Subject: Small wooden 3D printer for our weekend courses

Hello,

We run a community workshop. On our courses people build a filament 3D printer, learn how it works and take it home. We need a small desktop machine with a wooden frame, and we will build about twenty a year ourselves. It should be cheap: people pay for the parts out of their own pockets.

It must print at least 80 × 80 mm and 90 mm high, in ordinary 1.75 mm PLA at 210 °C, and move at up to 65 mm/s. The heaviest print weighs 0.3 kg. A 20 mm test cube should come out within 0.3 mm. The printer stands on a flat table in a dry, heated room, and someone is always present while it prints.

Each machine gets a bench place 450 mm wide and 350 mm deep, all movement included, and goes into a cupboard 350 mm high. One person carries it, so please stay under 4 kg. The spool has its own stand.

We have 12 V, 5 A adapters, and the printer may draw 45 W. We also teach with the Arduino Mega 2560, so it should be the controller and run stock firmware for the RAMPS 1.4 pin layout. If the part that switches the heater fails in the "on" state, the controller must still be able to cut the heat.

We are mostly woodworkers. Our router cuts from one face at a time, so anything in the edge of a board is drilled by hand in a jig. There is no money for moulds. Builders have hand tools only, and must be able to change a belt or a nozzle at home.

Regards,
The course team

## Design

**What the table, the adapter and the print ask for**

1. **Loads.** The bed carries 0.3 kg of print. I estimate 0.55 kg for the bed with its glass, 0.7 kg for the arm with its head and 0.55 kg for the carriage. The lift therefore raises 1.25 kg, or 12 N.

2. **Power goes to the nozzle.** A 30 W heater leaves 15 W. The drives take 0.9 A × 12 V = 10.8 W, the controller 1.2 W and the fan 0.8 W, about 43 W in all. Nothing is left for a heated bed, so PLA prints on plain glass.

**One column instead of a portal**

3. **Layout.** Two upright rods carry a carriage. The whole arm slides sideways through it, and the bed slides front to back. A portal would also fit the bench, but it has to be lifted at both sides, with a second screw and its drive. A bed that moves both ways would sweep about 235 × 276 mm and fit too, but its lower slide would carry the upper one and a 0.22 kg motor.

4. **The price is droop.** Take the arm's 6.9 N at the nozzle's far reach, 156 mm from the column: 1.07 N m. With two 8 mm rods (I = 201 mm⁴ each) bending 63 mm above the deck, the tilt is 1070 × 63 / (2 × 205,000 × 201) = 0.8 mrad, or 0.13 mm at the nozzle from the column alone. Paper shims under the glass's tape follow the nozzle's path. At 90 mm print height the same sum gives 0.3 mm, before any help from the cap that ties the rod tops. It builds up gradually with height.

5. **The base lies on the table.** Its tongue runs under the bed, so the bed's weight goes straight down, except near the ends of travel, where its centre lies up to 14 mm beyond the tongue. The bed rails clear the table by 4 mm, which must stay free of clutter. The Z rods enter the base by 16 mm and pass through a deck whose underside is 27 mm above it. The boards, the Z motor and the Y motor fill that gap.

**Belts for speed, a screw for the lift**

6. **Why both.** An M6 rod moves 1 mm a turn, so 65 mm/s would need 3,900 rpm from a stepper. A 20-tooth GT2 pulley moves 40 mm a turn and needs 98 rpm. For the lift, a belt would let the arm drop when the power goes; the oiled M6 thread locks itself. The motor's own bearings carry the 12 N of arm and carriage, which must be checked against its data sheet. Many motors of this size allow only 10 N; the screw then needs a thrust bearing, which isn't in the model.

7. **Force against need**, at 2 m/s² with 3 N allowed for drag:

| Axis | Needs | Motor gives, steady |
|---|---|---|
| X | 0.7 × 2 + 3 = 4.4 N | 0.119 N m on 40 mm a turn: 19 N |
| Y | 0.85 × 2 + 3 = 4.7 N | 0.096 N m: 15 N |
| Z | 12 + 1.25 × 2 + 3 = 17.5 N | 0.095 N m × 2π / 1 mm × 19% = 113 N |
| Filament | to be tested | 0.119 N m / 3.75 mm = 32 N |

8. **Open belts, bent over the pulley.** Two bearings press each belt round its pulley. On X it wraps 128°, about seven teeth. The belt is clamped at both ends of its slide, so it can be bought by the metre.

**A carriage of two boards**

9. **Face to face.** The front board holds the Z bushes and the back board the X bushes, each flush with the joint, so each board covers the other's bushes. Two 4 mm dowel pins keep X square to Z. The lift screw stands 6.5 mm left of the motor's axis and passes the 5 mm shaft with 1 mm to spare.

10. **The motor is sunk 7.5 mm into the front board.** Its 24 mm shaft then enters the pulley by 8.5 mm. On the flat face it would enter by 1 mm.

**Gripping rods, belts and filament in plywood**

11. **Pinched rods.** The arm's end boards are slotted beside each X rod, and an M6 furniture bolt closes the slot. One key frees the rods. Glue would make it permanent.

12. **The filament's pressure arm is part of the head board.** A cut frees a finger that carries a 625 bearing, and an M6 bolt sets its pressure. A separate lever would need a pivot and a spring.

13. **The drive sits on the head.** Its wheel is 82 mm above the nozzle. A remote drive would save about 0.28 kg there, but a long tube adds slack to every retraction.

**Heat beside wood**

14. **A thin steel neck.** It is 2.8 mm outside, 2.0 mm inside and 2 mm long. With 150 K across it, it passes 16 × 3.0×10⁻⁶ × 150 / 0.002 = 3.6 W into a finned aluminium sink with a 30 mm fan. The heater block's top is 35 mm below the plywood, but only 5.5 mm below the ABS fan duct. The duct's temperature there must be measured; if it softens, it needs a heat shield or a shorter edge. Printed parts against a warm motor or the hot end are ABS, the others PETG.

**Electronics and ends of travel**

15. **Shield.** The Mega hangs upside down under the deck with a driver shield plugged into it. Two transistors in series feed the heater: one pulses it, the other lets the firmware cut it off. Heat and drives have their own 3 A and 2 A resettable fuses. On the shield the thermistor alone has a JST PH plug, its pins 2 mm apart. The plugs of the fan, motors and switches are JST XH there, 2.5 mm apart; if the thermistor's were the same, a swap with the fan's would leave the heater without its sensor.

16. **Homing.** Three normally closed microswitches home the axes. Z has no upper switch. If it is driven too far, the lever that works the X switch meets the cap and the nut runs off the screw 0.3 mm later, so the screw must not be longer than 146 mm.

17. **Cables.** Two wrapped 9 mm looms leave the deck, one for the carriage and one for the head, tied at both ends.

**Making twenty**

- Boards: 19 ±0.3 mm birch plywood, routed. Bolt holes in the edges are drilled in a jig. The screw lengths do not suit 18 mm sheet.
- Fittings: printed, so no moulds.
- Rods: hardened 8 mm shaft, cut with an abrasive disc and chamfered.
- Heat sink, neck, nozzle, feed wheel and small brass parts: turned. Heater block: sawn and milled. Driver shield: etched FR4 board with its parts soldered on. Filament liner and foam tape: cut to length.
- Bought: four NEMA 17 motors, twelve LM8UU bushes, bearings, pulleys, belts, glass, fan, heater, thermistor, controller, drivers, switches, furniture bolts and fasteners.

**Putting it together**

1. Set the Z motor with its coupler in the base. Screw down the Y drive with its belt already laid, then the Y bushes and switch.
2. Press the rods and rails of the bed together through the bushes. Tension the belt and lock its tails.
3. Hang the controller and shield in the deck, lower it, and press in the Z rods.
4. Fit the Z stop, lower the built carriage, run the screw down through its nut, clamp it and press on the cap.
5. Build the head, slide its rods through the carriage, pinch on the end plate and fit the X belt.
6. Wire and tie the looms, tape down the glass, and set the Z stop with a sheet of paper.

Service: a window in the base gives access to the Y belt and its pulley's screws from below. The X belt runs in the open back of the carriage. The nozzle unscrews from below.

**Verdict on each target**

- Print space 80 × 80 × 90 mm: met, 92 × 91 × 100 mm.
- Bench 450 × 350 mm, cupboard 350 mm: met, about 380 × 310 mm with all movement, 298 mm high.
- Under 4 kg: estimated 3.25 kg, to be weighed.
- 65 mm/s: speed and force suffice on paper; to be tested.
- 0.3 kg print: met; with it the bed needs 4.7 N and the drive gives 15 N. Even all 3 N on the far rail, 117 mm beyond the bushes, bends the two Y rods only 3 × 117² × (117 + 35) / (6 × 205,000 × 201) = 0.03 mm.
- PLA at 210 °C: to be tested.
- Cube within 0.3 mm: to be tested. The motors run without feedback, so a lost step goes unnoticed.
- 12 V, 45 W: 43 W by the ratings. The heater's tolerance could use up the margin, so this is to be measured; above 45 W, the firmware's limit on heater power must come down.
- Mega and stock firmware: the shield uses the RAMPS 1.4 pins, and the firmware must switch on the second heater transistor at PS_ON; to be tested on the first board.
- Heat cut-off: the second transistor is to provide it, but both are only in the wiring notes and must be drawn on the shield before it is etched; then to be tested with the first one bridged. Nothing independent acts if the controller itself hangs; pulling the adapter is the only stop. An over-temperature cut-out that works without the controller is therefore needed, and missed: the model doesn't have one. To be worked out: a thermal fuse that bears 210 °C for hours yet opens soon above it, or a second sensor with a circuit of its own, and its place on the heater block. Before release it must be fitted and have tripped in a test.
- Twenty a year without moulds: no piece needs a mould, but who turns and mills the metal ones is still to be settled with you.
- Belt and nozzle changed at home: met, through the 55 × 26 mm base window, at the carriage's open back and with a 7 mm spanner.
- Cheap: not costed. The parts for one machine must be priced before release.

Trade-offs to teach: the rod bolts must not exceed 35 mm, nor the cable saddle's screw 9.5 mm, or they reach thin wood and a Z rod.

design.py (build123d, millimetres) builds the pieces and their assembly, and ends with product, the parts list, where each made piece names the folder of its shop programs. Its other words: bodies: what moves as one, the first standing still; joins: how the copies of a body hold; joints: a tree, each at 0 in the pose drawn; flexible: thin and springy; stops: copies that meet at the end of a range; couples: gears, screws, belts and cables; followers: pushed along until they touch; cables: drawn only; order: each copy with the way it comes from, and how far; show: about six seconds of the product at work; pushed: stays until it is moved on; carries: the load of its use; yearly: how many are made in a year; spec: the ratings, loads, sizes and flows of such a product; drives: what moves each axis; tools: tool points with their payload. Part 1 of 3:

FILE: design.py
"""A cantilever filament printer of routed plywood, steel rods and printed fittings."""
import math

from build123d import *


# ---- Stock and standard parts
PLY = 19  # birch plywood, bought to 19 +-0.3; the screws are too long for 18 mm sheet
RELIEF_R = 2  # router's corner relief
LEAD_IN, EDGE, THREAD_LEAD = 0.5, 0.3, 0.6
DRILL_POINT = math.tan(math.radians(90 - 118 / 2))  # a drill's point, as a share of its radius
ROD_D = 8
ROD_PRESS_D = 7.9  # reamed
CUTTER_R = 3
ROD_GROOVE = 9.2
BUSH_D, BUSH_L = 15, 24  # LM8UU
M3_CLEAR, M4_CLEAR, M5_CLEAR, M6_BOLT_HOLE = 3.4, 4.5, 5.1, 7
WOOD_PILOT, PILOT_DEPTH = 2.1, 16  # for 2.9 tapping screws
PLASTIC_PILOT = 2.4  # for 3 mm thread-forming screws
M3_WASHER_T, M4_WASHER_T, M5_WASHER_T, LARGE_WASHER_T = 0.5, 0.8, 1, 0.8
MOTOR_SIDE, MOTOR_PITCH, MOTOR_PILOT, MOTOR_SHAFT, MOTOR_SHAFT_L = 42.3, 31, 22, 5, 24  # NEMA 17
MOTOR_L, MOTOR_PILOT_H, MOTOR_FLAT_L = 40, 2, 15
Y_MOTOR_L, Z_SHAFT_L = 34, 18
MOTOR_FRONT, MOTOR_REAR, MOTOR_CORNER, MOTOR_FLAT = 8, 9, 4.5, 2
MOTOR_SEAT, PILOT_SEAT, PILOT_SEAT_H = 43, 22.5, 2.5
PLUG_W, PLUG_OUT = 16, 9
PULLEY_TEETH, PULLEY_D, PULLEY_FLANGE, PULLEY_HUB_L, PULLEY_MID = 20, 12.22, 16, 7, 11.5  # GT2
BELT_PITCH, BELT_W, BELT_BAND, BELT_TOOTH = 2, 6, 0.62, 0.7  # GT2
IDLER_D, IDLER_W = 13, 5  # 624
DOWEL_D, DOWEL_L, DOWEL_HOLE = 10, 18, 10.2
FILAMENT = 1.75
TIE_W, TIE_T, TIE_HEAD = 2.5, 1, (5, 3.6, 4.7)  # cable tie 2.5 x 100
SADDLE_SIDE, SADDLE_H, SADDLE_FLOOR, SADDLE_ROOF = 9.5, 6.7, 1.5, 1.4  # its screw-on saddle

# ---- Base plate and deck, from the middle between the Z rods
BASE_LEFT, BASE_RIGHT, BASE_FRONT, BASE_REAR, BASE_R = -62, 48, -141, 18, 6
STEP_X, STEP_Y = 6, -120
LUG_W, LUG_REAR = 52, 26.5
TONGUE_END, TONGUE_FRONT, TONGUE_REAR = 198, -62, 2
DECK_Z = 46
DECK_TOP = DECK_Z + PLY
DECK_SKIN = 6
BAY_RIGHT, BAY_FRONT, BAY_REAR, BAY_DEPTH = 0, -121.5, -27.5, 8
FUSE_WELL, WELL_DEPTH = (20, 7), 13  # the tall fuse dips into it while the shield is pulled off
WAY_FRONT, WAY_REAR, WAY_DEPTH = -113, -73, 6
REBATE_X, REBATE_HOLE = 37, (40, -103)
WINDOW_FRONT, WINDOW_REAR, WINDOW_RIGHT, EAR_R = -118, -37, -1, 6
LOOM_D, LOOM_HOLE, LOOM_LEVEL = 9, 10, 21
CARRIAGE_LOOM, HEAD_LOOM = (11, -82.5), (11, -102.5)

# ---- Z axis
Z_ROD_X, Z_ROD_L = 32, 290
Z_ROD_FOOT, CAP_HOLE = 3, 14
Z_SCREW, Z_SCREW_D, Z_SCREW_L, Z_LEAD = (-6.5, 5.5), 6, 146, 1
Z_MOTOR_SINK = 3
Z_MOTOR_FACE = DECK_Z + Z_MOTOR_SINK
Z_SCREW_FOOT = Z_MOTOR_FACE + Z_SHAFT_L  # the screw stands on the shaft's end
CAP_L, CAP_W, CAP_R = 92, 26, 11
CAP_Z = Z_ROD_FOOT + Z_ROD_L - CAP_HOLE
COUPLER_D, COUPLER_H = 18.5, 28
COUPLER_Z = Z_SCREW_FOOT - MOTOR_FLAT_L
COUPLER_SCREW_X, COUPLER_SCREW_Z, COUPLER_SEAT = 5.5, (8, 22), 3.5  # one screw for the shaft and one for the rod
SLIT = 1.2
STOP_TOP, STOP_H, STOP_COLLAR, STOP_TIP, STOP_SCREW_X, STOP_EAR = 86.5, 10, 13, (-17.5, -11), 8.5, 5.5

# ---- Carriage, from the X motor's axis
ARM_Z = 138.5
CARRIAGE_W, CARRIAGE_H, CARRIAGE_R = 88, 80, 6
PARTING_Y = BUSH_D / 2  # the plates lie face to face, and each covers the other's bushes
BUSH_SEAT_W = BUSH_D - 0.05  # a push fit
CARRIAGE_FACE, BACK_Y = PARTING_Y - PLY, PARTING_Y + PLY
PLATE_PIN, PLATE_PIN_D, PLATE_PIN_L = (22, -7.5), 4, 16  # two dowel pins keep the X bushes square to the Z bushes
PLATE_PIN_HOLE, PLATE_PIN_DEPTH = PLATE_PIN_D - 0.05, PLATE_PIN_L / 2 + 0.5  # reamed
PLATE_SCREW, PLATE_NUT_SINK = (6, 17), 6  # two screws keep the plates together while the motor is out
SADDLE = (27.5, 8)  # between the X motor and the right Z rod, which its screw must not reach
DADO_DEPTH = 7.5
DADO_Y = CARRIAGE_FACE + DADO_DEPTH
Z_BUSH_Z, X_BUSH_X = 24, 28
SCREW_GROOVE = 8
NUT_FLATS, NUT_H, NUT_TOP = 10, 5.2, -13  # M6
NUT_RELIEF_D = WOOD_PILOT  # small corner reliefs leave its seat two flat walls that keep it from turning
PULLEY_HOLE = 18
X_IDLER_X, IDLER_ROOM, NUT_SINK = 14.75, 16, 7
X_BELT_Y = 23
IDLER_R = IDLER_D / 2 + BELT_BAND / 2
PULLEY_R = PULLEY_D / 2 + BELT_BAND / 2
X_BELT_Z = ARM_Z - IDLER_R
X_IDLER_FLOOR = X_BELT_Y - IDLER_W / 2 - 2 * M4_WASHER_T
X_BELT_DEPTH = BACK_Y - X_IDLER_FLOOR

# ---- Home switch boards, from the middle of the switch's pins
SWITCH_SCREW_X, SWITCH_SCREW_Y = 9.5, 0.5
SWITCH_BOARD, SWITCH_PLUG = (-12.5, 23.5, -10.5, 5), (18, -5)
PCB = 1.6
SWITCH_T, SWITCH_HINGE, SWITCH_REACH, SWITCH_LIFT = 5.8, (5.4, 5.3), 10.8, 12.5
SWITCH_HOME, SWITCH_SWING = 6.1, 10.5
Z_SWITCH, X_SWITCH = (8.5, -35), (-8.5, 33.5)
SWITCH_SPACER, Y_SWITCH_SPACER = 3, 8
Y_SWITCH = (62.5, -3)

# ---- Home rocker, from its pivot
ROCKER_PIVOT = (39.5, 1.5)
ROCKER_T, ROCKER_W, ROCKER_GAP = 5.8, 5.5, 0.2
ROCKER_ELBOW, ROCKER_KNEE, ROCKER_END = 19, -25, -47
ROCKER_TAB, ROCKER_BOSS_D, ROCKER_BOSS_L = (12, 20.5), 8, 12
ROCKER_LUG_W, ROCKER_LUG_L, ROCKER_LUG_GAP = 4.5, 5, 0.5  # its back stop, which meets the wall of the motor's dado
ROCKER_BORE, ROCKER_PLAY = 4.5, 0.04  # reamed
ROCKER_BUSH_BORE, ROCKER_BUSH_EDGE, ROCKER_FLANGE_D, ROCKER_FLANGE_T = 3.1, 0.2, 8, 0.8
ROCKER_BUSH_D, ROCKER_BUSH_L = ROCKER_BORE - ROCKER_PLAY, ROCKER_FLANGE_T + ROCKER_T + 2 * ROCKER_GAP

# ---- Arm: y as in the machine, heights from the middle between the X rods
X_ROD_Y, X_ROD_Z, X_ROD_L = BUSH_D, 28.5, 226
END_X, HEAD_X = -102, 105
HEAD_OUT = HEAD_X + PLY
LOBE_R, DOWEL_LOBE_R, BLEND_R = 15.5, 10, 10
DOWEL_Y, DOWEL_Z = 0.5, 17.5
BOLT_HOLE_L = 35.4
HEAD_BOLT_LEVEL = PLY - DOWEL_L / 2
END_SLOT, SLOT_END, END_SLOT_REACH = 5.5, 10, 25.2
HEAD_SLOT = 4.2  # it takes the 4 mm cutter
HEAD_FRONT, HEAD_BOTTOM, HEAD_FOOT_R = -74, -37, 10
FINGER_REAR, FINGER_TOP = -58, 36.5
POST_FRONT, POST_REAR, POST_TOP = -52, -38, 42.5
NOTCH_REAR, NOTCH_FLOOR = -20, 19
PRESS_DOWEL = (-40, 23.5)
FLEXURE = (-59, -49, -30.5)  # front, rear and floor of the window over the finger's hinge
FEED = (-27, -7.5)
WHEEL_D, WHEEL_L, WHEEL_HUB_D, WHEEL_HUB_L, WHEEL_HOLE = 7.5, 14, 11, 6, 14
PINCH_D, PINCH_W, PINCH_ROOM, PINCH_ARM_R, PINCH_GAP, PINCH_BITE = 16, 5, 18, 6.5, 4.2, 0.1  # 625
HOT_X, HOT_Y = 118, -31.5
PINCH_Y = HOT_Y - FILAMENT / 2 - PINCH_D / 2 + PINCH_BITE
PINCH_FLOOR = HOT_X - PINCH_W / 2 - M5_WASHER_T
LINER_D, LINER_BORE, LINER_L, LINER_HOLE, LINER_MOUTH = 4, 2, 46.5, 4.2, 3.4
GUIDE_HOLE, GUIDE_L = 2.2, 23  # it aims the filament at the liner's mouth
DUCT_RELIEF, DUCT_RELIEF_DEPTH = (-50, -4, HEAD_BOTTOM - 4, 1.5), 0.3  # the lower motor screws draw the duct into it, and onto the heat sink

# ---- Hot end, V6 pattern with a 16 mm groove mount
MOUNT_D, GROOVE_D, GROOVE_H, MOUNT_TOP_H, MOUNT_LOW_H = 16, 12, 6, 3.7, 3
FIN_D, FIN_T, FIN_PITCH, FINS, CORE_D, SINK_L = 22.3, 1, 2.5, 11, 10, 42.7
SINK_THREAD, SINK_THREAD_L, SINK_TAP_L, SINK_BORE_L = 7, 11, 12.5, 15
COLLET_D, COLLET_L, COLLET_HEAD_D, COLLET_HEAD_H = 8, 4.5, 6.7, 2.4  # V6 collet for 4 mm tube
COLLET_HOLE_L, COLLET_ROOM = 5, 9
BREAK_FOOT, BREAK_NECK_L, BREAK_NECK_D, BREAK_NOSE_D, BREAK_SOCKET = 5, 2, 2.8, 5.7, 4
BREAK_L = BREAK_FOOT + BREAK_NECK_L + SINK_BORE_L
MELT_D, NOZZLE_THREAD, ORIFICE, ORIFICE_L = 2, 6, 0.4, 0.8
NOZZLE_FLATS, NOZZLE_HEX_L, NOZZLE_TIP_D, NOZZLE_TIP_L = 7, 3, 1.2, 2
NOZZLE_THREAD_L, NOZZLE_RELIEF_D, NOZZLE_RELIEF_L = 7.5, 4.6, 1.5
NOZZLE_L = NOZZLE_TIP_L + NOZZLE_HEX_L + NOZZLE_THREAD_L
BLOCK_W, BLOCK_FRONT, BLOCK_REAR = 16, -9, 15.5
BLOCK_H = 12
HEATER_D, HEATER_L, HEATER_Y, HEATER_Z = 6, 20, 11, 6
SENSOR_D, SENSOR_HOLE, SENSOR_L, SENSOR_Y, SENSOR_Z = 3, 3.1, 15, -5.5, 5.5
GROOVE_Z = ARM_Z + HEAD_BOTTOM
SINK_Z = GROOVE_Z + GROOVE_H + MOUNT_TOP_H - SINK_L
BLOCK_Z = SINK_Z - BREAK_NECK_L - BLOCK_H
MELT_Z = BLOCK_Z + BLOCK_H - BREAK_FOOT
NOZZLE_Z = MELT_Z - NOZZLE_L

# ---- Fan duct, from the feed motor's axis on the head plate's outer face
DUCT_T, DUCT_W, DUCT_Y, DUCT_BOTTOM = 3, 38, -1, -59
DUCT_BORE, DUCT_ROOF, RAMP_W = 27, 10, 17  # the ramp leads air down to the lowest fin
FAN_SIDE, FAN_T, FAN_PITCH, FAN_BORE, FAN_HUB = 30, 10, 24, 27.6, 16
FAN_TILT, FAN_AT, FAN_LIP = 21, (-40.5, 8.5), 3

# ---- Y axis
Y_ROD_X, Y_ROD_Z, Y_ROD_L = (89.5, 169.5), 15.5, 196
Y_BUSH_Y = (-47.5, -12.5)
BED_X, BED_Y, BED_W = 54, -144, 155
RAIL_BOTTOM, RAIL_TOP, RAIL_R, RAIL_HOLE_X = 4, 33, 8, 82
TAPE_T, GLASS_T = 1, 4
CLIP_W, CLIP_L, CLIP_SCREW_X, CLIP_EAR_R, CLIP_EAR_T, CLIP_H = 17, 17, 12, 3.5, 4, 6.6
CLIP_GAP = 0.4  # under its feet, so that the screws draw the clip onto the bush
Y_MOTOR = (22, -37.5)
BRACKET_T, BRACKET_RIGHT, BRACKET_NUT_SINK = 6, 72, 2.4
BRACKET_SCREWS = ((43, -63), (30, -11), (71.5, -30))
Y_IDLER_X, Y_IDLER_Y = 57, 14
Y_BELT_X = Y_IDLER_X + IDLER_R
Y_BELT_FLOOR, Y_BELT_GROOVE, Y_WINDOW_W = 10, 5, 26

# ---- Belt lever, from the middle of its window; the belt's width lies along x
LEVER_T, LEVER_R, LEVER_END_R, LEVER_ANGLE = 7, 9, 4.5, 45
LEVER_JACK, LEVER_SCREW, JACK_PILOT = 10, 16.5, 2.6
JACK_L, PAD_D, PAD_T, PAD_ROOM = 5, 7, 1.5, (7.4, 1.8)  # the jack screw stands on a brass pad
LEVER_WINDOW, LEVER_BAR_D, LEVER_BAR_Z = (6.5, 7.5), 3.2, 4.2
THROAT, SPIGOT_D, SPIGOT_L, SPIGOT_HOLE = 3, 8.9, 6, 9.3  # two strands pass tooth on tooth in the throat
COLLAR_L, COLLAR_SLOT, COLLAR_GAP, FOLD_L = 10, (6.2, 1.8), 1, 18
BELT_FOLD = (BELT_BAND + BELT_TOOTH) / 2  # half the way between the two strands that mesh in the collar

# ---- Controller and shield, from the Mega 2560's corner by the power jack
MEGA_L, MEGA_W, MEGA_AT, MEGA_SPACER = 101.6, 53.3, (-58, -131), 2
MEGA_HOLES, MEGA_SPARE_HOLES = ((13.97, 2.54), (96.52, 2.54), (15.24, 50.8), (90.17, 50.8)), ((66.04, 7.62), (66.04, 35.56))
PIN_PITCH, PIN_W, PIN_HOLE, SOCKET_H, HEADER_H = 2.54, 0.64, 1, 8.5, 2.5
MEGA_HEADERS = ((36.83, 2.54), (59.69, 2.54), (82.55, 2.54), (32.77, 50.8), (54.61, 50.8), (77.47, 50.8))
MEGA_END_SOCKET, MEGA_ICSP = (95.25, 29.21), (64.9, 27.94)
END_HEADER = (MEGA_END_SOCKET[0] - PIN_PITCH / 2, MEGA_END_SOCKET[1])  # D22 to D52
JACK_SIZE, USB_SIZE = (13.2, 9, 11), (16, 12, 10.9)  # the Mega's 2.1 mm power jack and USB-B socket
TALL_HEADER_H = 4.3  # it keeps the shield's solder joints off both
SHIELD_Z, SHIELD_LEDGE = PCB + SOCKET_H + TALL_HEADER_H, 7
DRIVERS = ((38, 16), (60, 16), (82, 16), (60, 39.5))  # X, Y, Z, feed
DRIVER_L, DRIVER_W, DRIVER_ROWS = 20.3, 15.2, 12.7
AUX_HEADERS = (((45, -4.5), 4), ((60, -4.5), 4), ((78, -4.5), 6), ((95, -4.5), 4))
FUSES, FUSE_HEIGHTS = ((18.5, 9), (23.5, 14)), (28, 23)  # heat, drives
FUSE_W, FUSE_T, FUSE_LEADS, FUSE_STAGGER = 14, 2.4, 5.1, 1.2
RESET_BUTTON = (33, -3.5)
TERMINAL, TERMINAL_PITCH, TERMINAL_HOLE, TERMINAL_H, TERMINAL_WIRE_Z = (7, 12), 5.08, 1.3, 9.5, 4
HEATER_TERMINAL, HEATER_PITCH, HEATER_SOCKET_H = (19.5, 39), 3.81, 9.2  # Phoenix MCV 1,5
HEATER_PLUG, HEATER_PLUG_TOP, HEATER_WIRE_Z = (-6, 4.4), 22, 16  # Phoenix MCVR 1,5
XH_PITCH, XH_W, XH_H, XH_PLUG_H = 2.5, 5.75, 7, 9.8  # JST XH
PH_PITCH, PH_W, PH_H, PH_PLUG_H, PH_PIN_W = 2, 4.5, 6, 8, 0.5  # JST PH, on the shield for the thermistor alone
MOTOR_SOCKETS = ((38, 28), (60, 28), (82, 28), (82, 39.5))  # X, Y, Z, feed
SWITCH_SOCKETS = ((98, 16), (98, 28), (98, 40))  # X, Y, Z
THERMISTOR_SOCKET, FAN_SOCKET = (38.5, 36.5), (38.5, 44.5)

# ---- Worked out from the sizes above
LOW = (Align.CENTER, Align.CENTER, Align.MIN)
HIGH = (Align.CENTER, Align.CENTER, Align.MAX)
Z_RODS = [(-Z_ROD_X, 0), (Z_ROD_X, 0)]
X_RODS = [(X_ROD_Y, X_ROD_Z), (X_ROD_Y, -X_ROD_Z)]
DOWELS = [(DOWEL_Y, DOWEL_Z), (DOWEL_Y, -DOWEL_Z)]
PLATE_SCREWS = [(PLATE_SCREW[0], s * PLATE_SCREW[1]) for s in (-1, 1)]
PLATE_PINS = [(s * PLATE_PIN[0], s * PLATE_PIN[1]) for s in (-1, 1)]
ROD_RELIEF = (Z_SCREW[0] - MOTOR_SEAT / 2, 0)  # opens the skin between the left Z rod and the motor's seat
X_IDLERS = [(-X_IDLER_X, 0), (X_IDLER_X, 0)]
Y_IDLERS = [(Y_IDLER_X, Y_MOTOR[1] + s * Y_IDLER_Y) for s in (-1, 1)]
Z_BUSHES = [(x, s * Z_BUSH_Z) for x, _ in Z_RODS for s in (-1, 1)]
X_BUSHES = [(s * X_BUSH_X, z) for _, z in X_RODS for s in (-1, 1)]
Y_BUSHES = [(x, y) for x in Y_ROD_X for y in Y_BUSH_Y]
CLIP_SCREWS = [(x + s * CLIP_SCREW_X, y) for x, y in Y_BUSHES for s in (-1, 1)]
DECK_SCREWS = [(MEGA_AT[0] + v, MEGA_AT[1] + u) for u, v in MEGA_HOLES]
CARRIAGE_SWITCH_SCREWS = [(x + s * SWITCH_SCREW_X, z + math.copysign(SWITCH_SCREW_Y, z)) for x, z in (Z_SWITCH, X_SWITCH) for s in (-1, 1)]
Y_SWITCH_SCREWS = [(Y_SWITCH[0] + s * SWITCH_SCREW_X, Y_SWITCH[1] + SWITCH_SCREW_Y) for s in (-1, 1)]
LEVER_RUN = LEVER_SCREW * math.cos(math.radians(LEVER_ANGLE))
X_LEVER = (X_BELT_Y, -IDLER_R - BELT_FOLD)
X_LEVER_SCREW = (X_LEVER[0] - LEVER_RUN, X_LEVER[1] + LEVER_RUN)
Y_LEVER = (Y_BELT_X + BELT_FOLD, Y_ROD_Z)
Y_LEVER_SCREW = (Y_LEVER[0] + LEVER_RUN, Y_LEVER[1] + LEVER_RUN)
BED_REAR = BED_Y + Y_ROD_L
GLASS_TOP = RAIL_TOP + TAPE_T + GLASS_T
GROOVE_TOP = HEAD_BOTTOM + GROOVE_H
SIDE_SCREW_Z = GROOVE_TOP + MOUNT_TOP_H / 2


def motor_screws(at=(0, 0)):
    return [(at[0] + a * MOTOR_PITCH / 2, at[1] + b * MOTOR_PITCH / 2) for b in (-1, 1) for a in (-1, 1)]


def pin_row(at, count, pitch=PIN_PITCH, across=False):
    steps = [(k - (count - 1) / 2) * pitch for k in range(count)]
    return [(at[0], at[1] + s) if across else (at[0] + s, at[1]) for s in steps]


def driver_pins(at=(0, 0)):
    return [p for s in (-1, 1) for p in pin_row((at[0], at[1] + s * DRIVER_ROWS / 2), 8)]


def fuse_leads(at=(0, 0)):
    return [(at[0] + s * FUSE_STAGGER / 2, at[1] + s * FUSE_LEADS / 2) for s in (-1, 1)]


def shield_pins():
    rows = [pin_row(at, 8) for at in MEGA_HEADERS] + [pin_row(at, n) for at, n in AUX_HEADERS] + [driver_pins(at) for at in DRIVERS]
    rows += [pin_row(END_HEADER, 16, across=True)] + [fuse_leads(at) for at in FUSES] + [pin_row(at, 4, XH_PITCH) for at in MOTOR_SOCKETS]
    rows += [pin_row(at, 3, XH_PITCH, True) for at in SWITCH_SOCKETS] + [pin_row(THERMISTOR_SOCKET, 2, PH_PITCH), pin_row(FAN_SOCKET, 2, XH_PITCH)]
    return [p for row in rows for p in row]


# ================================================================ Sketches that the router follows
def rounded(*corners):
    """A closed outline through corners (x, y, radius)."""
    with BuildSketch() as sketch:
        Polygon(*[c[:2] for c in corners], align=None)
        for x, y, r in corners:
            if r:
                fillet(sketch.vertices().sort_by_distance((x, y, 0))[0], r)
    return sketch.sketch if sketch.faces()[0].normal_at().Z > 0 else rounded(*corners[::-1])


def field(x0, x1, y0, y1, r=0):
    return rounded((x0, y0, r), (x1, y0, r), (x1, y1, r), (x0, y1, r))


def discs(places, d):
    with BuildSketch() as sketch:
        with Locations(*places):
            Circle(d / 2)
    return sketch.sketch


def seats(places, w, h):
    with BuildSketch() as sketch:
        with Locations(*places):
            Rectangle(w, h)
    return sketch.sketch


def nut_slots(places, flats, turn=90):
    """Routed slots that keep hexagon nuts from turning."""
    with BuildSketch() as sketch:
        with Locations(*places):
            SlotCenterToCenter(0.6 * flats, flats + 0.1, rotation=turn)
    return sketch.sketch


def reliefs(places, w, h, r=RELIEF_R):
    """Where the cutter plunges to clear the corners of square seats."""
    back = r * math.cos(math.radians(45))
    return [(x + a * (w / 2 - back), y + b * (h / 2 - back)) for x, y in places for a in (-1, 1) for b in (-1, 1)]


def plate_outline(tongue):
    lug = [(Z_SCREW[0] + LUG_W / 2, BASE_REAR, 3.5), (Z_SCREW[0] + LUG_W / 2, LUG_REAR, 3), (Z_SCREW[0] - LUG_W / 2, LUG_REAR, 3), (Z_SCREW[0] - LUG_W / 2, BASE_REAR, 3.5)]
    arm = [(BASE_RIGHT, TONGUE_FRONT, 3.5), (TONGUE_END, TONGUE_FRONT, BASE_R), (TONGUE_END, TONGUE_REAR, BASE_R), (BASE_RIGHT, TONGUE_REAR, 3.5)]
    return rounded((BASE_LEFT, BASE_FRONT, BASE_R), (STEP_X, BASE_FRONT, BASE_R), (STEP_X, STEP_Y, BASE_R), (BASE_RIGHT, STEP_Y, BASE_R),
                   *(arm if tongue else []), (BASE_RIGHT, BASE_REAR, BASE_R), *lug, (BASE_LEFT, BASE_REAR, BASE_R))


def motor_seat(at, plug=0, front=0, rear=0):
    """A pocket for a motor's body, with room for its plug in front, or run on at either end."""
    (x, y), h, p = at, MOTOR_SEAT / 2, PLUG_W / 2 + 1
    nose = [(x - p, y - h, 0), (x - p, y - h - plug, 3.5), (x + p, y - h - plug, 3.5), (x + p, y - h, 0)] if plug else []
    return rounded((x - h, y - h - front, 5), *nose, (x + h, y - h - front, 5), (x + h, y + h + rear, 5), (x - h, y + h + rear, 5))


def base_pockets():
    """Sketch and depth of each pocket in the base plate."""
    with BuildSketch() as belt:
        add(field(Y_BELT_X - Y_BELT_GROOVE / 2, Y_BELT_X + Y_BELT_GROOVE / 2, TONGUE_FRONT - 4, TONGUE_REAR + 4))
        add(discs(Y_IDLERS, IDLER_ROOM))
    with BuildSketch() as well:
        with Locations((MEGA_AT[0] + FUSES[0][1], MEGA_AT[1] + FUSES[0][0])):
            SlotOverall(*FUSE_WELL)
    middle = (TONGUE_FRONT + TONGUE_REAR) / 2
    return {"board bay": (field(BASE_LEFT - 8, BAY_RIGHT, BAY_FRONT, BAY_REAR, 4), BAY_DEPTH),
            "fuse well": (well.sketch, WELL_DEPTH),
            "side rebate": (field(REBATE_X, BASE_RIGHT + 8, WAY_FRONT, WAY_REAR, 3.5), WAY_DEPTH),
            "Z motor seat": (motor_seat(Z_SCREW, plug=16, rear=8), PLY - Z_MOTOR_FACE + MOTOR_L),
            "Y belt way": (belt.sketch, PLY - Y_BELT_FLOOR),
            "Y rod grooves": (seats([(x, middle) for x in Y_ROD_X], ROD_GROOVE, TONGUE_REAR - TONGUE_FRONT + 8), PLY - Y_ROD_Z + ROD_GROOVE / 2),
            "Y bush seats": (seats(Y_BUSHES, BUSH_D, BUSH_L), PLY - Y_ROD_Z + BUSH_D / 2)}


def y_window():
    # Under the Y bracket: through it the belt is laid round its pulley, and a key reaches the set screws
    half = Y_WINDOW_W / 2
    return field(Y_MOTOR[0] - half, Y_BELT_X + BELT_BAND, Y_MOTOR[1] - half, Y_MOTOR[1] + half, BASE_R)


def deck_pockets():
    """The pockets in the deck's underside."""
    with BuildSketch() as bay:
        add(field(BASE_LEFT - 8, BAY_RIGHT, BASE_FRONT - 8, BAY_REAR, 4))
        add(motor_seat(Y_MOTOR))
        add(field(BAY_RIGHT - 8, Y_MOTOR[0] + PLUG_W / 2 + 1, WAY_REAR - 3, BAY_REAR, 3.5))
    return {"board bay and Y motor seat": (bay.sketch, PLY - DECK_SKIN),
            "cable way": (field(BAY_RIGHT - 8, BASE_RIGHT + 8, WAY_FRONT, WAY_REAR, 3.5), WAY_DEPTH),
            "Z motor seat": (motor_seat(Z_SCREW, front=4, rear=8), Z_MOTOR_SINK)}


def deck_window():
    (_, a), (_, b), (x, c), (_, d) = DECK_SCREWS
    out, ear, shelf = BASE_LEFT - 8, BASE_LEFT + 2 * EAR_R + 1, x - EAR_R
    return rounded((out, a - 2, 0), (BASE_LEFT, a - 2, 0), (BASE_LEFT, a + EAR_R, 5), (ear - 2, a + EAR_R, 4), (ear + 3, WINDOW_FRONT, 4),
                   (shelf - 2, WINDOW_FRONT, 4), (shelf + 2, c + EAR_R, 4), (WINDOW_RIGHT, c + EAR_R + 3, 5), (WINDOW_RIGHT, d - EAR_R - 3, 5), (shelf + 2, d - EAR_R, 4),
                   (shelf - 2, WINDOW_REAR, 4), (ear + 3, WINDOW_REAR, 4), (ear - 1, b - EAR_R, 4), (BASE_LEFT, b - EAR_R, 5), (BASE_LEFT, b + 2, 0), (out, b + 2, 0))


def coupler_slot():
    with BuildSketch() as slot:
        with Locations((Z_SCREW[0], Z_SCREW[1] + 12)):
            SlotCenterToCenter(24, PILOT_SEAT, rotation=90)
    return slot.sketch


def cap_outline():
    return field(-CAP_L / 2, CAP_L / 2, -CAP_W / 2, CAP_W / 2, CAP_R)


def carriage_outline():
    return field(-CARRIAGE_W / 2, CARRIAGE_W / 2, -CARRIAGE_H / 2, CARRIAGE_H / 2, CARRIAGE_R)


NUT_SEAT = ([(Z_SCREW[0], NUT_TOP - NUT_H / 2)], NUT_FLATS + 0.3, NUT_H)
NUT_RELIEFS = reliefs(*NUT_SEAT, NUT_RELIEF_D / 2)
NUT_CORNER = NUT_FLATS / 2 / math.cos(math.radians(30)) + 0.3


def front_pockets():
    # The pockets in the carriage front's inner face
    run = CARRIAGE_H + 8
    return {"Z screw groove": (seats([(Z_SCREW[0], 0)], SCREW_GROOVE, run), PARTING_Y - Z_SCREW[1] + SCREW_GROOVE / 2),
            "Z nut seat": (seats(*NUT_SEAT), PARTING_Y - Z_SCREW[1] + NUT_CORNER),
            "Z rod grooves": (seats(Z_RODS, ROD_GROOVE, run), PARTING_Y + ROD_GROOVE / 2),
            "Z bush seats": (seats(Z_BUSHES, BUSH_SEAT_W, BUSH_L), BUSH_D)}


def dado():
    return seats([(0, 0)], MOTOR_SEAT, CARRIAGE_H + 8)


def back_pockets():
    # The pockets in the carriage back's inner face
    return {"Z screw groove": (seats([(Z_SCREW[0], 0)], SCREW_GROOVE, CARRIAGE_H + 8), Z_SCREW[1] + SCREW_GROOVE / 2 - PARTING_Y),
            "Z nut seat": (seats(*NUT_SEAT), Z_SCREW[1] + NUT_CORNER - PARTING_Y),
            "idler nut seats": (nut_slots(X_IDLERS, 7), NUT_SINK),
            "X rod grooves": (seats([(0, z) for _, z in X_RODS], CARRIAGE_W + 8, ROD_GROOVE), X_ROD_Y - PARTING_Y + ROD_GROOVE / 2),
            "X bush seats": (seats(X_BUSHES, BUSH_L, BUSH_SEAT_W), BUSH_D)}


def x_belt_way():
    # The pocket in the carriage back's outer face
    with BuildSketch() as way:
        add(seats([(0, -IDLER_R - 0.4)], CARRIAGE_W + 8, 5))
        with Locations((0, 0)):
            SlotCenterToCenter(2 * X_IDLER_X, PULLEY_HOLE)
    return way.sketch


def rod_slots(width, reach):
    """The slots that let the furniture bolts pinch the X rods."""
    with BuildSketch() as slots:
        for y, z in X_RODS:
            with Locations((y, math.copysign((reach + SLOT_END) / 2, z))):
                SlotOverall(reach - SLOT_END, width, rotation=90)
    return slots.sketch


def rod_bar(other):
    """The rounded bar that holds both X rods, blended into the rest of its plate."""
    with BuildSketch() as outline:
        add(discs(X_RODS, 2 * LOBE_R))
        add(field(X_ROD_Y - LOBE_R / 2, X_ROD_Y + LOBE_R, -X_ROD_Z, X_ROD_Z))
        add(other)
        fillet([v for v in outline.vertices() if X_ROD_Y - LOBE_R - 0.1 < v.X < X_ROD_Y - 5 and abs(v.Y) > DOWEL_Z + 5], BLEND_R)
    return outline.sketch


def end_outline():
    with BuildSketch() as lobe:
        with Locations((DOWEL_Y, 0)):
            SlotCenterToCenter(2 * DOWEL_Z, 2 * DOWEL_LOBE_R, rotation=90)
    return rod_bar(lobe.sketch)


def head_outline():
    finger, post = (FINGER_REAR - HEAD_FRONT) / 2 - 0.5, (POST_REAR - POST_FRONT) / 2 - 0.5
    return rod_bar(rounded((X_ROD_Y, X_ROD_Z + 0.5, 0), (NOTCH_REAR + 1, X_ROD_Z + 0.5, 3), (NOTCH_REAR - 2, NOTCH_FLOOR, 3.5), (POST_REAR, NOTCH_FLOOR, 0),
                           (POST_REAR, POST_TOP, post), (POST_FRONT, POST_TOP, post), (POST_FRONT, NOTCH_FLOOR, 0), (FINGER_REAR, NOTCH_FLOOR, 0),
                           (FINGER_REAR, FINGER_TOP, finger), (HEAD_FRONT, FINGER_TOP, finger), (HEAD_FRONT, HEAD_BOTTOM, HEAD_FOOT_R), (X_ROD_Y, HEAD_BOTTOM, 0)))


def finger_cut():
    """The cut that frees the pinch finger and its arm, all but the hinge at its foot."""
    z, inner, outer = FEED[1], PINCH_ARM_R, PINCH_ARM_R + PINCH_GAP
    with BuildSketch() as cut:
        add(rounded((FINGER_REAR, FINGER_TOP + 4, 0), (FINGER_REAR, z + inner, 5), (PINCH_Y, z + inner, 0), (PINCH_Y, z + outer, 0), (POST_FRONT, z + outer, 2), (POST_FRONT, FINGER_TOP + 4, 0)))
        add(rounded((FLEXURE[0], z - inner, 4), (FLEXURE[0], FLEXURE[2], 4), (FLEXURE[1], FLEXURE[2], 4), (FLEXURE[1], z - outer, 2), (PINCH_Y, z - outer, 0), (PINCH_Y, z - inner, 0)))
        with BuildLine():
            CenterArc((PINCH_Y, z), (inner + outer) / 2, -90, 180)
        trace(line_width=PINCH_GAP)
        add(discs([FEED], WHEEL_HOLE))
    return cut.sketch


def head_pockets():
    # The pockets in the head plate's outer face; the groove mount is that of a V6 hot end
    with BuildSketch() as flange:
        with Locations((HOT_Y, GROOVE_TOP + PINCH_GAP / 2)):
            SlotCenterToCenter(MOUNT_D, PINCH_GAP)
    with BuildSketch() as liner:
        with Locations((HOT_Y, (SIDE_SCREW_Z + FEED[1]) / 2)):
            SlotCenterToCenter(FEED[1] - SIDE_SCREW_Z, LINER_HOLE, rotation=90)
    collet = field(HOT_Y - COLLET_ROOM / 2, HOT_Y + COLLET_ROOM / 2, GROOVE_TOP, GROOVE_TOP + PINCH_GAP + COLLET_HEAD_H + 1, 2.5)
    axis = HEAD_OUT - HOT_X
    return {"relief under the duct": (field(*DUCT_RELIEF, 4), DUCT_RELIEF_DEPTH),
            "pinch bearing seat": (discs([(PINCH_Y, FEED[1])], PINCH_ROOM), HEAD_OUT - PINCH_FLOOR),
            "hot end flange": (flange.sketch, axis + MOUNT_D / 2 + 0.2),
            "room for the collet": (collet, axis + COLLET_ROOM / 2),
            "slot for the liner": (liner.sketch, axis + LINER_HOLE / 2)}


def rail_outline():
    return rounded((0, RAIL_BOTTOM, RAIL_R), (BED_W, RAIL_BOTTOM, RAIL_R), (BED_W, RAIL_TOP, 0), (0, RAIL_TOP, 0))


def on_rail(*places):
    return [(x - BED_X, z) for x, z in places]


# ================================================================ Plywood pieces
def make_base_plate():
    pockets = base_pockets()
    with BuildPart() as plate:
        extrude(plate_outline(tongue=True), PLY)
        for sketch, depth in pockets.values():
            extrude(Pos(Z=PLY) * sketch, -depth, mode=Mode.SUBTRACT)
        extrude(y_window(), PLY, mode=Mode.SUBTRACT)
        with Locations(Pos(Z=PLY)):
            with Locations(*reliefs(Y_BUSHES, BUSH_D, BUSH_L)):
                Hole(RELIEF_R, PLY - Y_ROD_Z + BUSH_D / 2)
            with Locations(ROD_RELIEF):
                Hole(CUTTER_R, pockets["Z motor seat"][1])
            with Locations(*Z_RODS):
                CounterSinkHole(ROD_PRESS_D / 2, ROD_PRESS_D / 2 + LEAD_IN, PLY - Z_ROD_FOOT, 90)
            with Locations(*CLIP_SCREWS, *BRACKET_SCREWS, *Y_SWITCH_SCREWS, REBATE_HOLE):  # the hole in the rebate is a spare
                Hole(WOOD_PILOT / 2, PILOT_DEPTH)
    return plate.part


def make_deck():
    with BuildPart() as deck:
        extrude(plate_outline(tongue=False), PLY)
        for sketch, depth in deck_pockets().values():
            extrude(sketch, depth, mode=Mode.SUBTRACT)
        extrude(discs([ROD_RELIEF], 2 * CUTTER_R), Z_MOTOR_SINK, mode=Mode.SUBTRACT)
        extrude(deck_window(), PLY, mode=Mode.SUBTRACT)
        extrude(coupler_slot(), PLY, mode=Mode.SUBTRACT)
        with Locations(Pos(Z=PLY)):
            with Locations(*Z_RODS):
                CounterSinkHole(ROD_PRESS_D / 2, ROD_PRESS_D / 2 + LEAD_IN, counter_sink_angle=90)
            with Locations(CARRIAGE_LOOM, HEAD_LOOM):
                Hole(LOOM_HOLE / 2)
            with Locations(*motor_screws(Z_SCREW), *DECK_SCREWS):  # the motor takes its two rear screws, the controller three of its four
                Hole(M3_CLEAR / 2)
    return deck.part


def make_cap():
    with BuildPart() as cap:
        extrude(cap_outline(), PLY)
        with Locations(Plane.XY.reverse()):
            with Locations(*Z_RODS):
                CounterSinkHole(ROD_PRESS_D / 2, ROD_PRESS_D / 2 + LEAD_IN, CAP_HOLE, 90)
    return cap.part


def make_carriage_front():
    """Its inner face lies on z = 0."""
    pockets = front_pockets()
    with BuildPart() as plate:
        extrude(carriage_outline(), PLY)
        for sketch, depth in pockets.values():
            extrude(sketch, depth, mode=Mode.SUBTRACT)
        extrude(discs(NUT_RELIEFS, NUT_RELIEF_D), pockets["Z nut seat"][1], mode=Mode.SUBTRACT)
        extrude(discs(reliefs(Z_BUSHES, BUSH_SEAT_W, BUSH_L), 2 * RELIEF_R), BUSH_D, mode=Mode.SUBTRACT)
        extrude(discs(PLATE_PINS, PLATE_PIN_HOLE), PLATE_PIN_DEPTH, mode=Mode.SUBTRACT)
        extrude(Pos(Z=PLY) * dado(), -DADO_DEPTH, mode=Mode.SUBTRACT)
        with Locations(Pos(Z=PLY - DADO_DEPTH)):
            CounterBoreHole(PULLEY_HOLE / 2, PILOT_SEAT / 2, PILOT_SEAT_H)  # NEMA 17 pilot
            with Locations(*motor_screws(), *PLATE_SCREWS):
                Hole(M3_CLEAR / 2)
            with Locations(*CARRIAGE_SWITCH_SCREWS):
                Hole(WOOD_PILOT / 2)
        extrude(Pos(Z=PLY - DADO_DEPTH) * nut_slots(PLATE_SCREWS, 5.5), -PLATE_NUT_SINK, mode=Mode.SUBTRACT)
        with Locations((*ROCKER_PIVOT, PLY)):
            Hole(WOOD_PILOT / 2, PILOT_DEPTH)
        with Locations((*SADDLE, PLY)):
            Hole(WOOD_PILOT / 2, PLY / 2)
    return plate.part


def make_carriage_back():
    """Its outer face lies on z = 0."""
    pockets = back_pockets()
    with BuildPart() as plate:
        extrude(carriage_outline(), PLY)
        for sketch, depth in pockets.values():
            extrude(Pos(Z=PLY) * sketch, -depth, mode=Mode.SUBTRACT)
        extrude(x_belt_way(), X_BELT_DEPTH, mode=Mode.SUBTRACT)
        with Locations(Pos(Z=PLY)):
            with Locations(*NUT_RELIEFS):
                Hole(NUT_RELIEF_D / 2, pockets["Z nut seat"][1])
            with Locations(*reliefs(X_BUSHES, BUSH_L, BUSH_SEAT_W)):
                Hole(RELIEF_R, BUSH_D)
            with Locations(*PLATE_PINS):
                Hole(PLATE_PIN_HOLE / 2, PLATE_PIN_DEPTH)
            Hole(PULLEY_HOLE / 2)
            with Locations(*motor_screws(), *PLATE_SCREWS):
                Hole(M3_CLEAR / 2)
            with Locations(*X_IDLERS):
                Hole(M4_CLEAR / 2)
    return plate.part


def make_end_plate():
    """Its outer face lies on z = 0."""
    with BuildPart() as plate:
        extrude(end_outline(), PLY)
        extrude(rod_slots(END_SLOT, END_SLOT_REACH), PLY, mode=Mode.SUBTRACT)
        with Locations(Pos(Z=PLY)):
            with Locations(*X_RODS):
                CounterSinkHole(ROD_D / 2, ROD_D / 2 + LEAD_IN, counter_sink_angle=90)
            with Locations(*DOWELS):
                Hole(DOWEL_HOLE / 2)
            with Locations(X_LEVER):
                Hole(SPIGOT_HOLE / 2)
            with Locations(X_LEVER_SCREW):
                Hole(WOOD_PILOT / 2)
        with Locations(*[Location((X_ROD_Y + LOBE_R, z, DOWEL_L / 2), (0, 90, 0)) for _, z in DOWELS]):
            Hole(M6_BOLT_HOLE / 2, BOLT_HOLE_L)
    return plate.part


def make_head_plate():
    """Its inner face lies on z = 0."""
    with BuildPart() as plate:
        extrude(head_outline(), PLY)
        extrude(finger_cut(), PLY, mode=Mode.SUBTRACT)
        extrude(rod_slots(HEAD_SLOT, X_ROD_Z), PLY, mode=Mode.SUBTRACT)
        for sketch, depth in head_pockets().values():
            extrude(Pos(Z=PLY) * sketch, -depth, mode=Mode.SUBTRACT)
        with BuildSketch(Plane.XY.offset(HOT_X - HEAD_X)):  # the round seat for the hot end's groove
            with Locations((HOT_Y, HEAD_BOTTOM)):
                SlotCenterToCenter(2 * GROOVE_H, GROOVE_D, rotation=90)
        extrude(amount=PLY, mode=Mode.SUBTRACT)
        with Locations(Location((HOT_Y, GROOVE_TOP, HOT_X - HEAD_X), (-90, 0, 0))):
            Sphere(GROOVE_D / 2, mode=Mode.SUBTRACT)
            Cylinder(GROOVE_D / 2, 2 * GROOVE_H, align=HIGH, mode=Mode.SUBTRACT)
        with Locations(Pos(Z=PLY)):
            with Locations(*X_RODS):
                Hole(ROD_D / 2)
            with Locations(*DOWELS, PRESS_DOWEL):
                Hole(DOWEL_HOLE / 2)
            with Locations(X_LEVER):
                Hole(SPIGOT_HOLE / 2)
            with Locations(X_LEVER_SCREW, (HOT_Y, SIDE_SCREW_Z)):  # the side screw, finger-tight, only keeps the hot end from turning
                Hole(WOOD_PILOT / 2)
            with Locations(*motor_screws(FEED)):
                Hole(M3_CLEAR / 2)  # NEMA 17
            with Locations((PINCH_Y, FEED[1])):
                Hole(M5_CLEAR / 2)
        with Locations(*[Location((X_ROD_Y + LOBE_R, z, HEAD_BOLT_LEVEL), (0, 90, 0)) for _, z in DOWELS]):
            Hole(M6_BOLT_HOLE / 2, BOLT_HOLE_L)
        with Locations(Location((HEAD_FRONT, PRESS_DOWEL[1], HEAD_BOLT_LEVEL), (0, -90, 0))):
            Hole(M6_BOLT_HOLE / 2, PRESS_DOWEL[0] - HEAD_FRONT)
        with Locations(Location((HOT_Y, NOTCH_FLOOR, HOT_X - HEAD_X), (-90, 0, 0))):
            CounterSinkHole(GUIDE_HOLE / 2, LINER_HOLE / 2, GUIDE_L, 90)  # the filament's way
    return plate.part


def make_bed_rail():
    with BuildPart() as rail:
        extrude(rail_outline(), PLY)
        with Locations(Pos(Z=PLY)):
            with Locations(*on_rail(*[(x, Y_ROD_Z) for x in Y_ROD_X])):
                Hole(ROD_PRESS_D / 2)
            with Locations(*on_rail(Y_LEVER)):
                Hole(SPIGOT_HOLE / 2)
            with Locations(*on_rail(Y_LEVER_SCREW, (RAIL_HOLE_X, Y_ROD_Z))):  # the second is a spare
                Hole(WOOD_PILOT / 2)
    return rail.part


def make_tape_strip():
    with BuildPart() as tape:
        extrude(field(0, BED_W, 0, PLY), TAPE_T)
    return tape.part


# ================================================================ Printed pieces
def belt_lever(hand):
    """Holds one end of a belt, which loops round the bar and is pulled taut by its tail through the throat. It lies on the wood at z = 0."""
    angle = 90 - hand * LEVER_ANGLE
    taper = math.degrees(math.asin((LEVER_R - LEVER_END_R) / LEVER_SCREW))
    end = Vector(LEVER_SCREW, 0).rotate(Axis.Z, angle)
    sides = [Vector(1, 0).rotate(Axis.Z, angle + s * (90 - taper)) for s in (-1, 1)]
    w, h = LEVER_WINDOW
    with BuildPart() as lever:
        with BuildSketch():
            Circle(LEVER_R)
            with Locations(end):
                Circle(LEVER_END_R)
            Polygon(sides[0] * LEVER_R, end + sides[0] * LEVER_END_R, end + sides[1] * LEVER_END_R, sides[1] * LEVER_R, align=None)
        extrude(amount=LEVER_T)
        chamfer(lever.edges().group_by(Axis.Z)[-1], LEAD_IN)
        Cylinder(SPIGOT_D / 2, SPIGOT_L, align=HIGH)
        chamfer(lever.edges().group_by(Axis.Z)[0], 0.3)
        with BuildSketch(Plane.YZ):
            Polygon((-THROAT / 2, -SPIGOT_L), (THROAT / 2, -SPIGOT_L), (THROAT / 2, -0.5), (h / 2, LEVER_BAR_Z - 1), (h / 2, LEVER_T), (-h / 2, LEVER_T), (-h / 2, LEVER_BAR_Z - 1), (-THROAT / 2, -0.5), align=None)
            with Locations((0, LEVER_BAR_Z)):
                Circle(LEVER_BAR_D / 2, mode=Mode.SUBTRACT)
        extrude(amount=w / 2, both=True, mode=Mode.SUBTRACT)
        with Locations(Pos(Z=LEVER_T)):
            with Locations(end):
                Hole(M3_CLEAR / 2)
            with Locations(end * (LEVER_JACK / LEVER_SCREW)):
                Hole(JACK_PILOT / 2)  # the jack screw forms its thread here, and sets the belt to 10 N
        with Locations(end * (LEVER_JACK / LEVER_SCREW)):
            Cylinder(PAD_ROOM[0] / 2, PAD_ROOM[1], align=LOW, mode=Mode.SUBTRACT)
    return lever.part


def make_belt_lever_right():
    return belt_lever(1)


def make_belt_lever_left():
    return belt_lever(-1)


def make_belt_collar():
    # Once a belt is taut, the collar slides over its tail and keeps the two strands in mesh. The mouth, at z = 0, faces the lever
    w, h = COLLAR_SLOT
    with BuildPart() as collar:
        Cylinder(SPIGOT_D / 2, COLLAR_L, align=HIGH)
        chamfer(collar.edges().filter_by(GeomType.CIRCLE), EDGE)
        with BuildSketch(Plane.YZ):
            Polygon((-h / 2, -COLLAR_L), (h / 2, -COLLAR_L), (h / 2, -2), (THROAT / 2, 0), (-THROAT / 2, 0), (-h / 2, -2), align=None)
        extrude(amount=w / 2, both=True, mode=Mode.SUBTRACT)
    return collar.part


def make_bush_clip():
    with BuildPart() as clip:
        reach, half = CLIP_SCREW_X + CLIP_EAR_R, CLIP_W / 2
        extrude(rounded((-half, -CLIP_L / 2, 2), (half, -CLIP_L / 2, 2), (reach, -CLIP_EAR_R, 3), (reach, CLIP_EAR_R, 3), (half, CLIP_L / 2, 2), (-half, CLIP_L / 2, 2), (-reach, CLIP_EAR_R, 3), (-reach, -CLIP_EAR_R, 3)), CLIP_H)
        with BuildSketch(Plane.XZ):
            with Locations((0, Y_ROD_Z - PLY - CLIP_GAP)):
                RegularPolygon(BUSH_D / 2, 8, major_radius=False, rotation=22.5)  # LM8UU; the roof prints without support
        extrude(amount=CLIP_L, both=True, mode=Mode.SUBTRACT)
        with Locations(*[(s * CLIP_SCREW_X, 0, CLIP_H) for s in (-1, 1)]):
            Hole(M3_CLEAR / 2)
        with BuildSketch(Plane.XY.offset(CLIP_EAR_T)):
            with Locations(*[(s * (CLIP_SCREW_X + 3), 0) for s in (-1, 1)]):
                SlotCenterToCenter(6, 6.4)
        extrude(amount=CLIP_H, mode=Mode.SUBTRACT)
    return clip.part


def make_y_bracket():
    """Carries the Y motor, shaft down, and both idlers; its origin is on the motor's axis."""
    half, right = MOTOR_SIDE / 2, BRACKET_RIGHT - Y_MOTOR[0]
    ears, idlers = ([(x - Y_MOTOR[0], y - Y_MOTOR[1]) for x, y in places] for places in (BRACKET_SCREWS, Y_IDLERS))
    with BuildPart() as bracket:
        with BuildSketch():
            add(field(-half, right, -half, half, 4))
            with Locations(*ears):
                Circle(4.5)
            with Locations(*[(x, math.copysign(half + abs(y), y) / 2) for x, y in ears[:2]]):
                Rectangle(9, abs(ears[0][1]) - half + 1)
        extrude(amount=BRACKET_T)
        with Locations(Pos(Z=BRACKET_T)):
            Hole(PILOT_SEAT / 2)  # NEMA 17
            with Locations(*ears):
                Hole(M3_CLEAR / 2)
            with Locations(*idlers):
                Hole(M4_CLEAR / 2 - 0.1)
        with BuildSketch(Plane.XY.offset(BRACKET_T)):
            with Locations(*idlers):
                RegularPolygon(3.7, 6, major_radius=False)  # M4 lock nuts
        extrude(amount=-BRACKET_NUT_SINK, mode=Mode.SUBTRACT)
        with Locations(Plane.XY.reverse()):
            with Locations(*motor_screws()):
                CounterSinkHole(M3_CLEAR / 2, 3.4, counter_sink_angle=90)
    return bracket.part


def rocker_boss():
    """Where the rocker's boss lies on the free lever of the X home switch."""
    lift = math.radians(SWITCH_LIFT)
    run = X_SWITCH[0] + SWITCH_HINGE[0] - ROCKER_PIVOT[0] - ROCKER_END
    return ROCKER_END, X_SWITCH[1] + SWITCH_HINGE[1] + run * math.tan(lift) + (ROCKER_BOSS_D / 2 + 0.2) / math.cos(lift) - ROCKER_PIVOT[1]

def make_home_rocker():
    """The head plate pushes its tab, and its boss presses the X home switch. Its front lies on z = 0."""
    boss = rocker_boss()
    top, w = boss[1] - 0.5, ROCKER_W / 2
    slant = w * math.tan(math.radians(22.5))
    stop = MOTOR_SEAT / 2 - ROCKER_PIVOT[0] - ROCKER_LUG_GAP
    with BuildPart() as rocker:
        with BuildSketch() as outline:
            add(rounded((w, 0, 0), (w, ROCKER_ELBOW + slant, 0), (ROCKER_KNEE + slant, top + w, 2), (ROCKER_END, top + w, 0), (ROCKER_END, top - w, 0), (ROCKER_KNEE - slant, top - w, 2), (-w, ROCKER_ELBOW - slant, 2), (-w, 0, 0)))
            add(field(-2, ROCKER_TAB[0], ROCKER_TAB[1] - w, ROCKER_TAB[1] + w, 2.4))
            Circle(ROCKER_BOSS_D / 2 + 0.2)
        extrude(amount=-ROCKER_T)
        with BuildSketch():
            add(outline.sketch)
            add(field(stop - ROCKER_LUG_W, stop, 0, top + w), mode=Mode.INTERSECT)
        extrude(amount=-ROCKER_T - ROCKER_LUG_L)
        with Locations(boss):
            Cylinder(ROCKER_BOSS_D / 2, ROCKER_BOSS_L, align=HIGH)
            Hole(PLASTIC_PILOT / 2)
        Hole(ROCKER_BORE / 2)
    return rocker.part


def make_z_stop():
    """Clamps on the right Z rod; its top lies on z = 0."""
    tip, r = Vector(STOP_TIP), STOP_COLLAR / 2
    side = Vector(tip.Y, -tip.X).normalized()
    with BuildPart() as stop:
        with BuildSketch():
            Circle(r)
            with Locations(tip):
                Circle(3)
            Polygon(side * -(r - 1), side * (r - 1), tip + side * 3, tip - side * 3, align=None)
        extrude(amount=-STOP_H, dir=(0, 0, 1))
        with BuildSketch(Plane.XZ):
            Polygon((-r, -STOP_H), (tip.X - 4, -4), (tip.X - 4, -STOP_H), align=None)
        extrude(amount=20, both=True, mode=Mode.SUBTRACT)
        extrude(field(0, STOP_SCREW_X + 3.5, -r, STOP_EAR, 1), -STOP_H)
        CounterSinkHole(ROD_D / 2, ROD_D / 2 + 0.3, counter_sink_angle=90)
        extrude(field(0, STOP_COLLAR, -SLIT / 2, SLIT / 2), -STOP_H, mode=Mode.SUBTRACT)
        with Locations(Location((STOP_SCREW_X, STOP_EAR, -STOP_H / 2), (-90, 0, 0))):
            CounterBoreHole(PLASTIC_PILOT / 2, M3_CLEAR / 2, STOP_EAR)
    return stop.part


def make_coupler():
    """A slit clamp for the motor's flatted shaft and the M6 rod."""
    step = Z_SCREW_FOOT - COUPLER_Z
    with BuildPart() as coupler:
        Cylinder(COUPLER_D / 2, COUPLER_H, align=LOW)
        chamfer(coupler.edges().filter_by(GeomType.CIRCLE), LEAD_IN)
        Hole(MOTOR_SHAFT / 2)
        with Locations((0, MOTOR_FLAT, step)):
            Box(MOTOR_SHAFT, 1, MOTOR_FLAT_L - 1, align=(Align.CENTER, Align.MIN, Align.MAX))
        with Locations(Pos(Z=COUPLER_H)):
            CounterSinkHole(Z_SCREW_D / 2, Z_SCREW_D / 2 + LEAD_IN, COUPLER_H - step, 90)
        extrude(field(0, COUPLER_D, -SLIT / 2, SLIT / 2), COUPLER_H, mode=Mode.SUBTRACT)
        for z in COUPLER_SCREW_Z:
            with Locations(Location((COUPLER_SCREW_X, COUPLER_D / 2, z), (-90, 0, 0))):
                CounterBoreHole(M3_CLEAR / 2, 3, COUPLER_D / 2 - COUPLER_SEAT)
            with BuildSketch(Plane.XZ.offset(COUPLER_SEAT)):
                with Locations((COUPLER_SCREW_X, z)):
                    RegularPolygon(2.9, 6, major_radius=False, rotation=30)
            extrude(amount=COUPLER_D, mode=Mode.SUBTRACT)
    return coupler.part


def fan_seat():
    """The fan's outlet face in the duct; z points out of the duct."""
    return Plane((DUCT_Y, *FAN_AT), (1, 0, 0), (0, math.sin(math.radians(FAN_TILT)), math.cos(math.radians(FAN_TILT))))


FAN_SCREWS = [(s * FAN_PITCH / 2, -FAN_PITCH / 2) for s in (-1, 1)]


def make_fan_duct():
    """The feed motor's seat, which also clamps the hot end, and under it the fan's housing."""
    seat, half = fan_seat(), MOTOR_SIDE / 2
    lip, heel = [seat.from_local_coords((0, -FAN_SIDE / 2 - FAN_LIP, z)) for z in (FAN_T, FAN_T - 11)]
    top = -half - 0.3
    brow = lip.Z - (top - lip.Y) * math.tan(math.radians(FAN_TILT))
    sink = Location((HOT_Y - FEED[0], HEAD_BOTTOM - FEED[1], HOT_X - HEAD_OUT), (-90, 0, 0))
    sill, middle = seat.from_local_coords((0, -DUCT_BORE / 2, 0)), seat.origin
    lowest_fin = (SINK_Z - ARM_Z - FEED[1], HOT_X - HEAD_OUT + FIN_D / 2)
    with BuildPart() as duct:
        with BuildSketch() as flange:
            Rectangle(MOTOR_SIDE + 0.7, MOTOR_SIDE + 0.7)
            chamfer(flange.vertices(), MOTOR_CORNER)
        extrude(amount=DUCT_T)
        with BuildSketch(Plane.YZ.offset(DUCT_Y)):
            Polygon((top, 0), (top, brow), (lip.Y, lip.Z), (heel.Y, heel.Z), (DUCT_BOTTOM, 0), align=None)
        extrude(amount=DUCT_W / 2, both=True)
        with Locations(Pos(Z=DUCT_T)):
            Hole(PILOT_SEAT / 2)  # NEMA 17
            with Locations(*motor_screws()):
                Hole(M3_CLEAR / 2)
        with BuildSketch(seat):
            Rectangle(FAN_SIDE + 0.5, FAN_SIDE + 0.5)
        extrude(amount=FAN_T + 1, mode=Mode.SUBTRACT)
        with BuildSketch(seat):
            Circle(DUCT_BORE / 2)
            with Locations((0, DUCT_ROOF)):
                Rectangle(DUCT_BORE, DUCT_BORE, align=(Align.CENTER, Align.MIN), mode=Mode.SUBTRACT)
        extrude(amount=-20, mode=Mode.SUBTRACT)
        with BuildSketch(Plane.YZ.offset(DUCT_Y)):
            Polygon((middle.Y, 0), (middle.Y, middle.Z), (sill.Y, sill.Z), lowest_fin, (lowest_fin[0], 0), align=None)
        extrude(amount=RAMP_W / 2, both=True, mode=Mode.SUBTRACT)
        with Locations(seat):
            with Locations(*FAN_SCREWS):
                Hole(PLASTIC_PILOT / 2, 7)
        with Locations(sink):  # the cradles that press the heat sink into its seat, and room for the fins
            with Locations(Pos(Z=GROOVE_H - 0.3)):
                Cylinder(MOUNT_D / 2, MOUNT_TOP_H + 0.6, align=LOW, mode=Mode.SUBTRACT)
            with Locations(Pos(Z=0.3)):
                Cylinder(MOUNT_D / 2, 40, align=HIGH, mode=Mode.SUBTRACT)
            with Locations(Pos(Z=-MOUNT_LOW_H - 3)):
                Cylinder(FIN_D / 2 + 0.5, 40, align=HIGH, mode=Mode.SUBTRACT)
    return duct.part


# ================================================================ Turned and milled pieces
def guide_rod(length):
    with BuildPart() as rod:
        Cylinder(ROD_D / 2, length, align=LOW)
        chamfer(rod.edges().filter_by(GeomType.CIRCLE), LEAD_IN)
    return rod.part


def make_x_rod():
    return guide_rod(X_ROD_L)


def make_y_rod():
    return guide_rod(Y_ROD_L)


def make_z_rod():
    return guide_rod(Z_ROD_L)


def make_rocker_bush():
    """The flange keeps it from sinking into the wood, so that the screw leaves the rocker free."""
    with BuildPart() as bush:
        Cylinder(ROCKER_BUSH_D / 2, ROCKER_BUSH_L, align=LOW)
        chamfer(bush.edges().group_by(Axis.Z)[-1], ROCKER_BUSH_EDGE)
        Cylinder(ROCKER_FLANGE_D / 2, ROCKER_FLANGE_T, align=LOW)
        Hole(ROCKER_BUSH_BORE / 2)
    return bush.part


def make_jack_pad():
    with BuildPart() as pad:
        Cylinder(PAD_D / 2, PAD_T, align=LOW)
        chamfer(pad.edges().group_by(Axis.Z)[-1], EDGE)
    return pad.part


def make_feed_wheel():
    """The knurled part drives the filament; the hub's end lies on z = 0."""
    with BuildPart() as wheel:
        Cylinder(WHEEL_HUB_D / 2, WHEEL_HUB_L, align=LOW)
        Cylinder(WHEEL_D / 2, WHEEL_L, align=LOW)
        chamfer(wheel.edges().group_by(Axis.Z)[-1], EDGE)
        with Locations(Pos(Z=WHEEL_L)):
            CounterSinkHole(MOTOR_SHAFT / 2, MOTOR_SHAFT / 2 + EDGE, counter_sink_angle=90)
        with Locations(Location((0, WHEEL_HUB_D / 2, WHEEL_HUB_L / 2), (-90, 0, 0))):
            Cylinder(1.5, WHEEL_HUB_D / 2, align=HIGH, mode=Mode.SUBTRACT)  # M3
    return wheel.part


def sink_grooves():
    """Bottom, height and root diameter of each groove in the heat sink."""
    groove = SINK_L - MOUNT_TOP_H - GROOVE_H
    gaps = [(FIN_T + k * FIN_PITCH, FIN_PITCH - FIN_T, CORE_D) for k in range(FINS - 1)]
    neck = FIN_T + (FINS - 1) * FIN_PITCH
    return gaps + [(neck, groove - MOUNT_LOW_H - neck, CORE_D), (groove, GROOVE_H, GROOVE_D)]
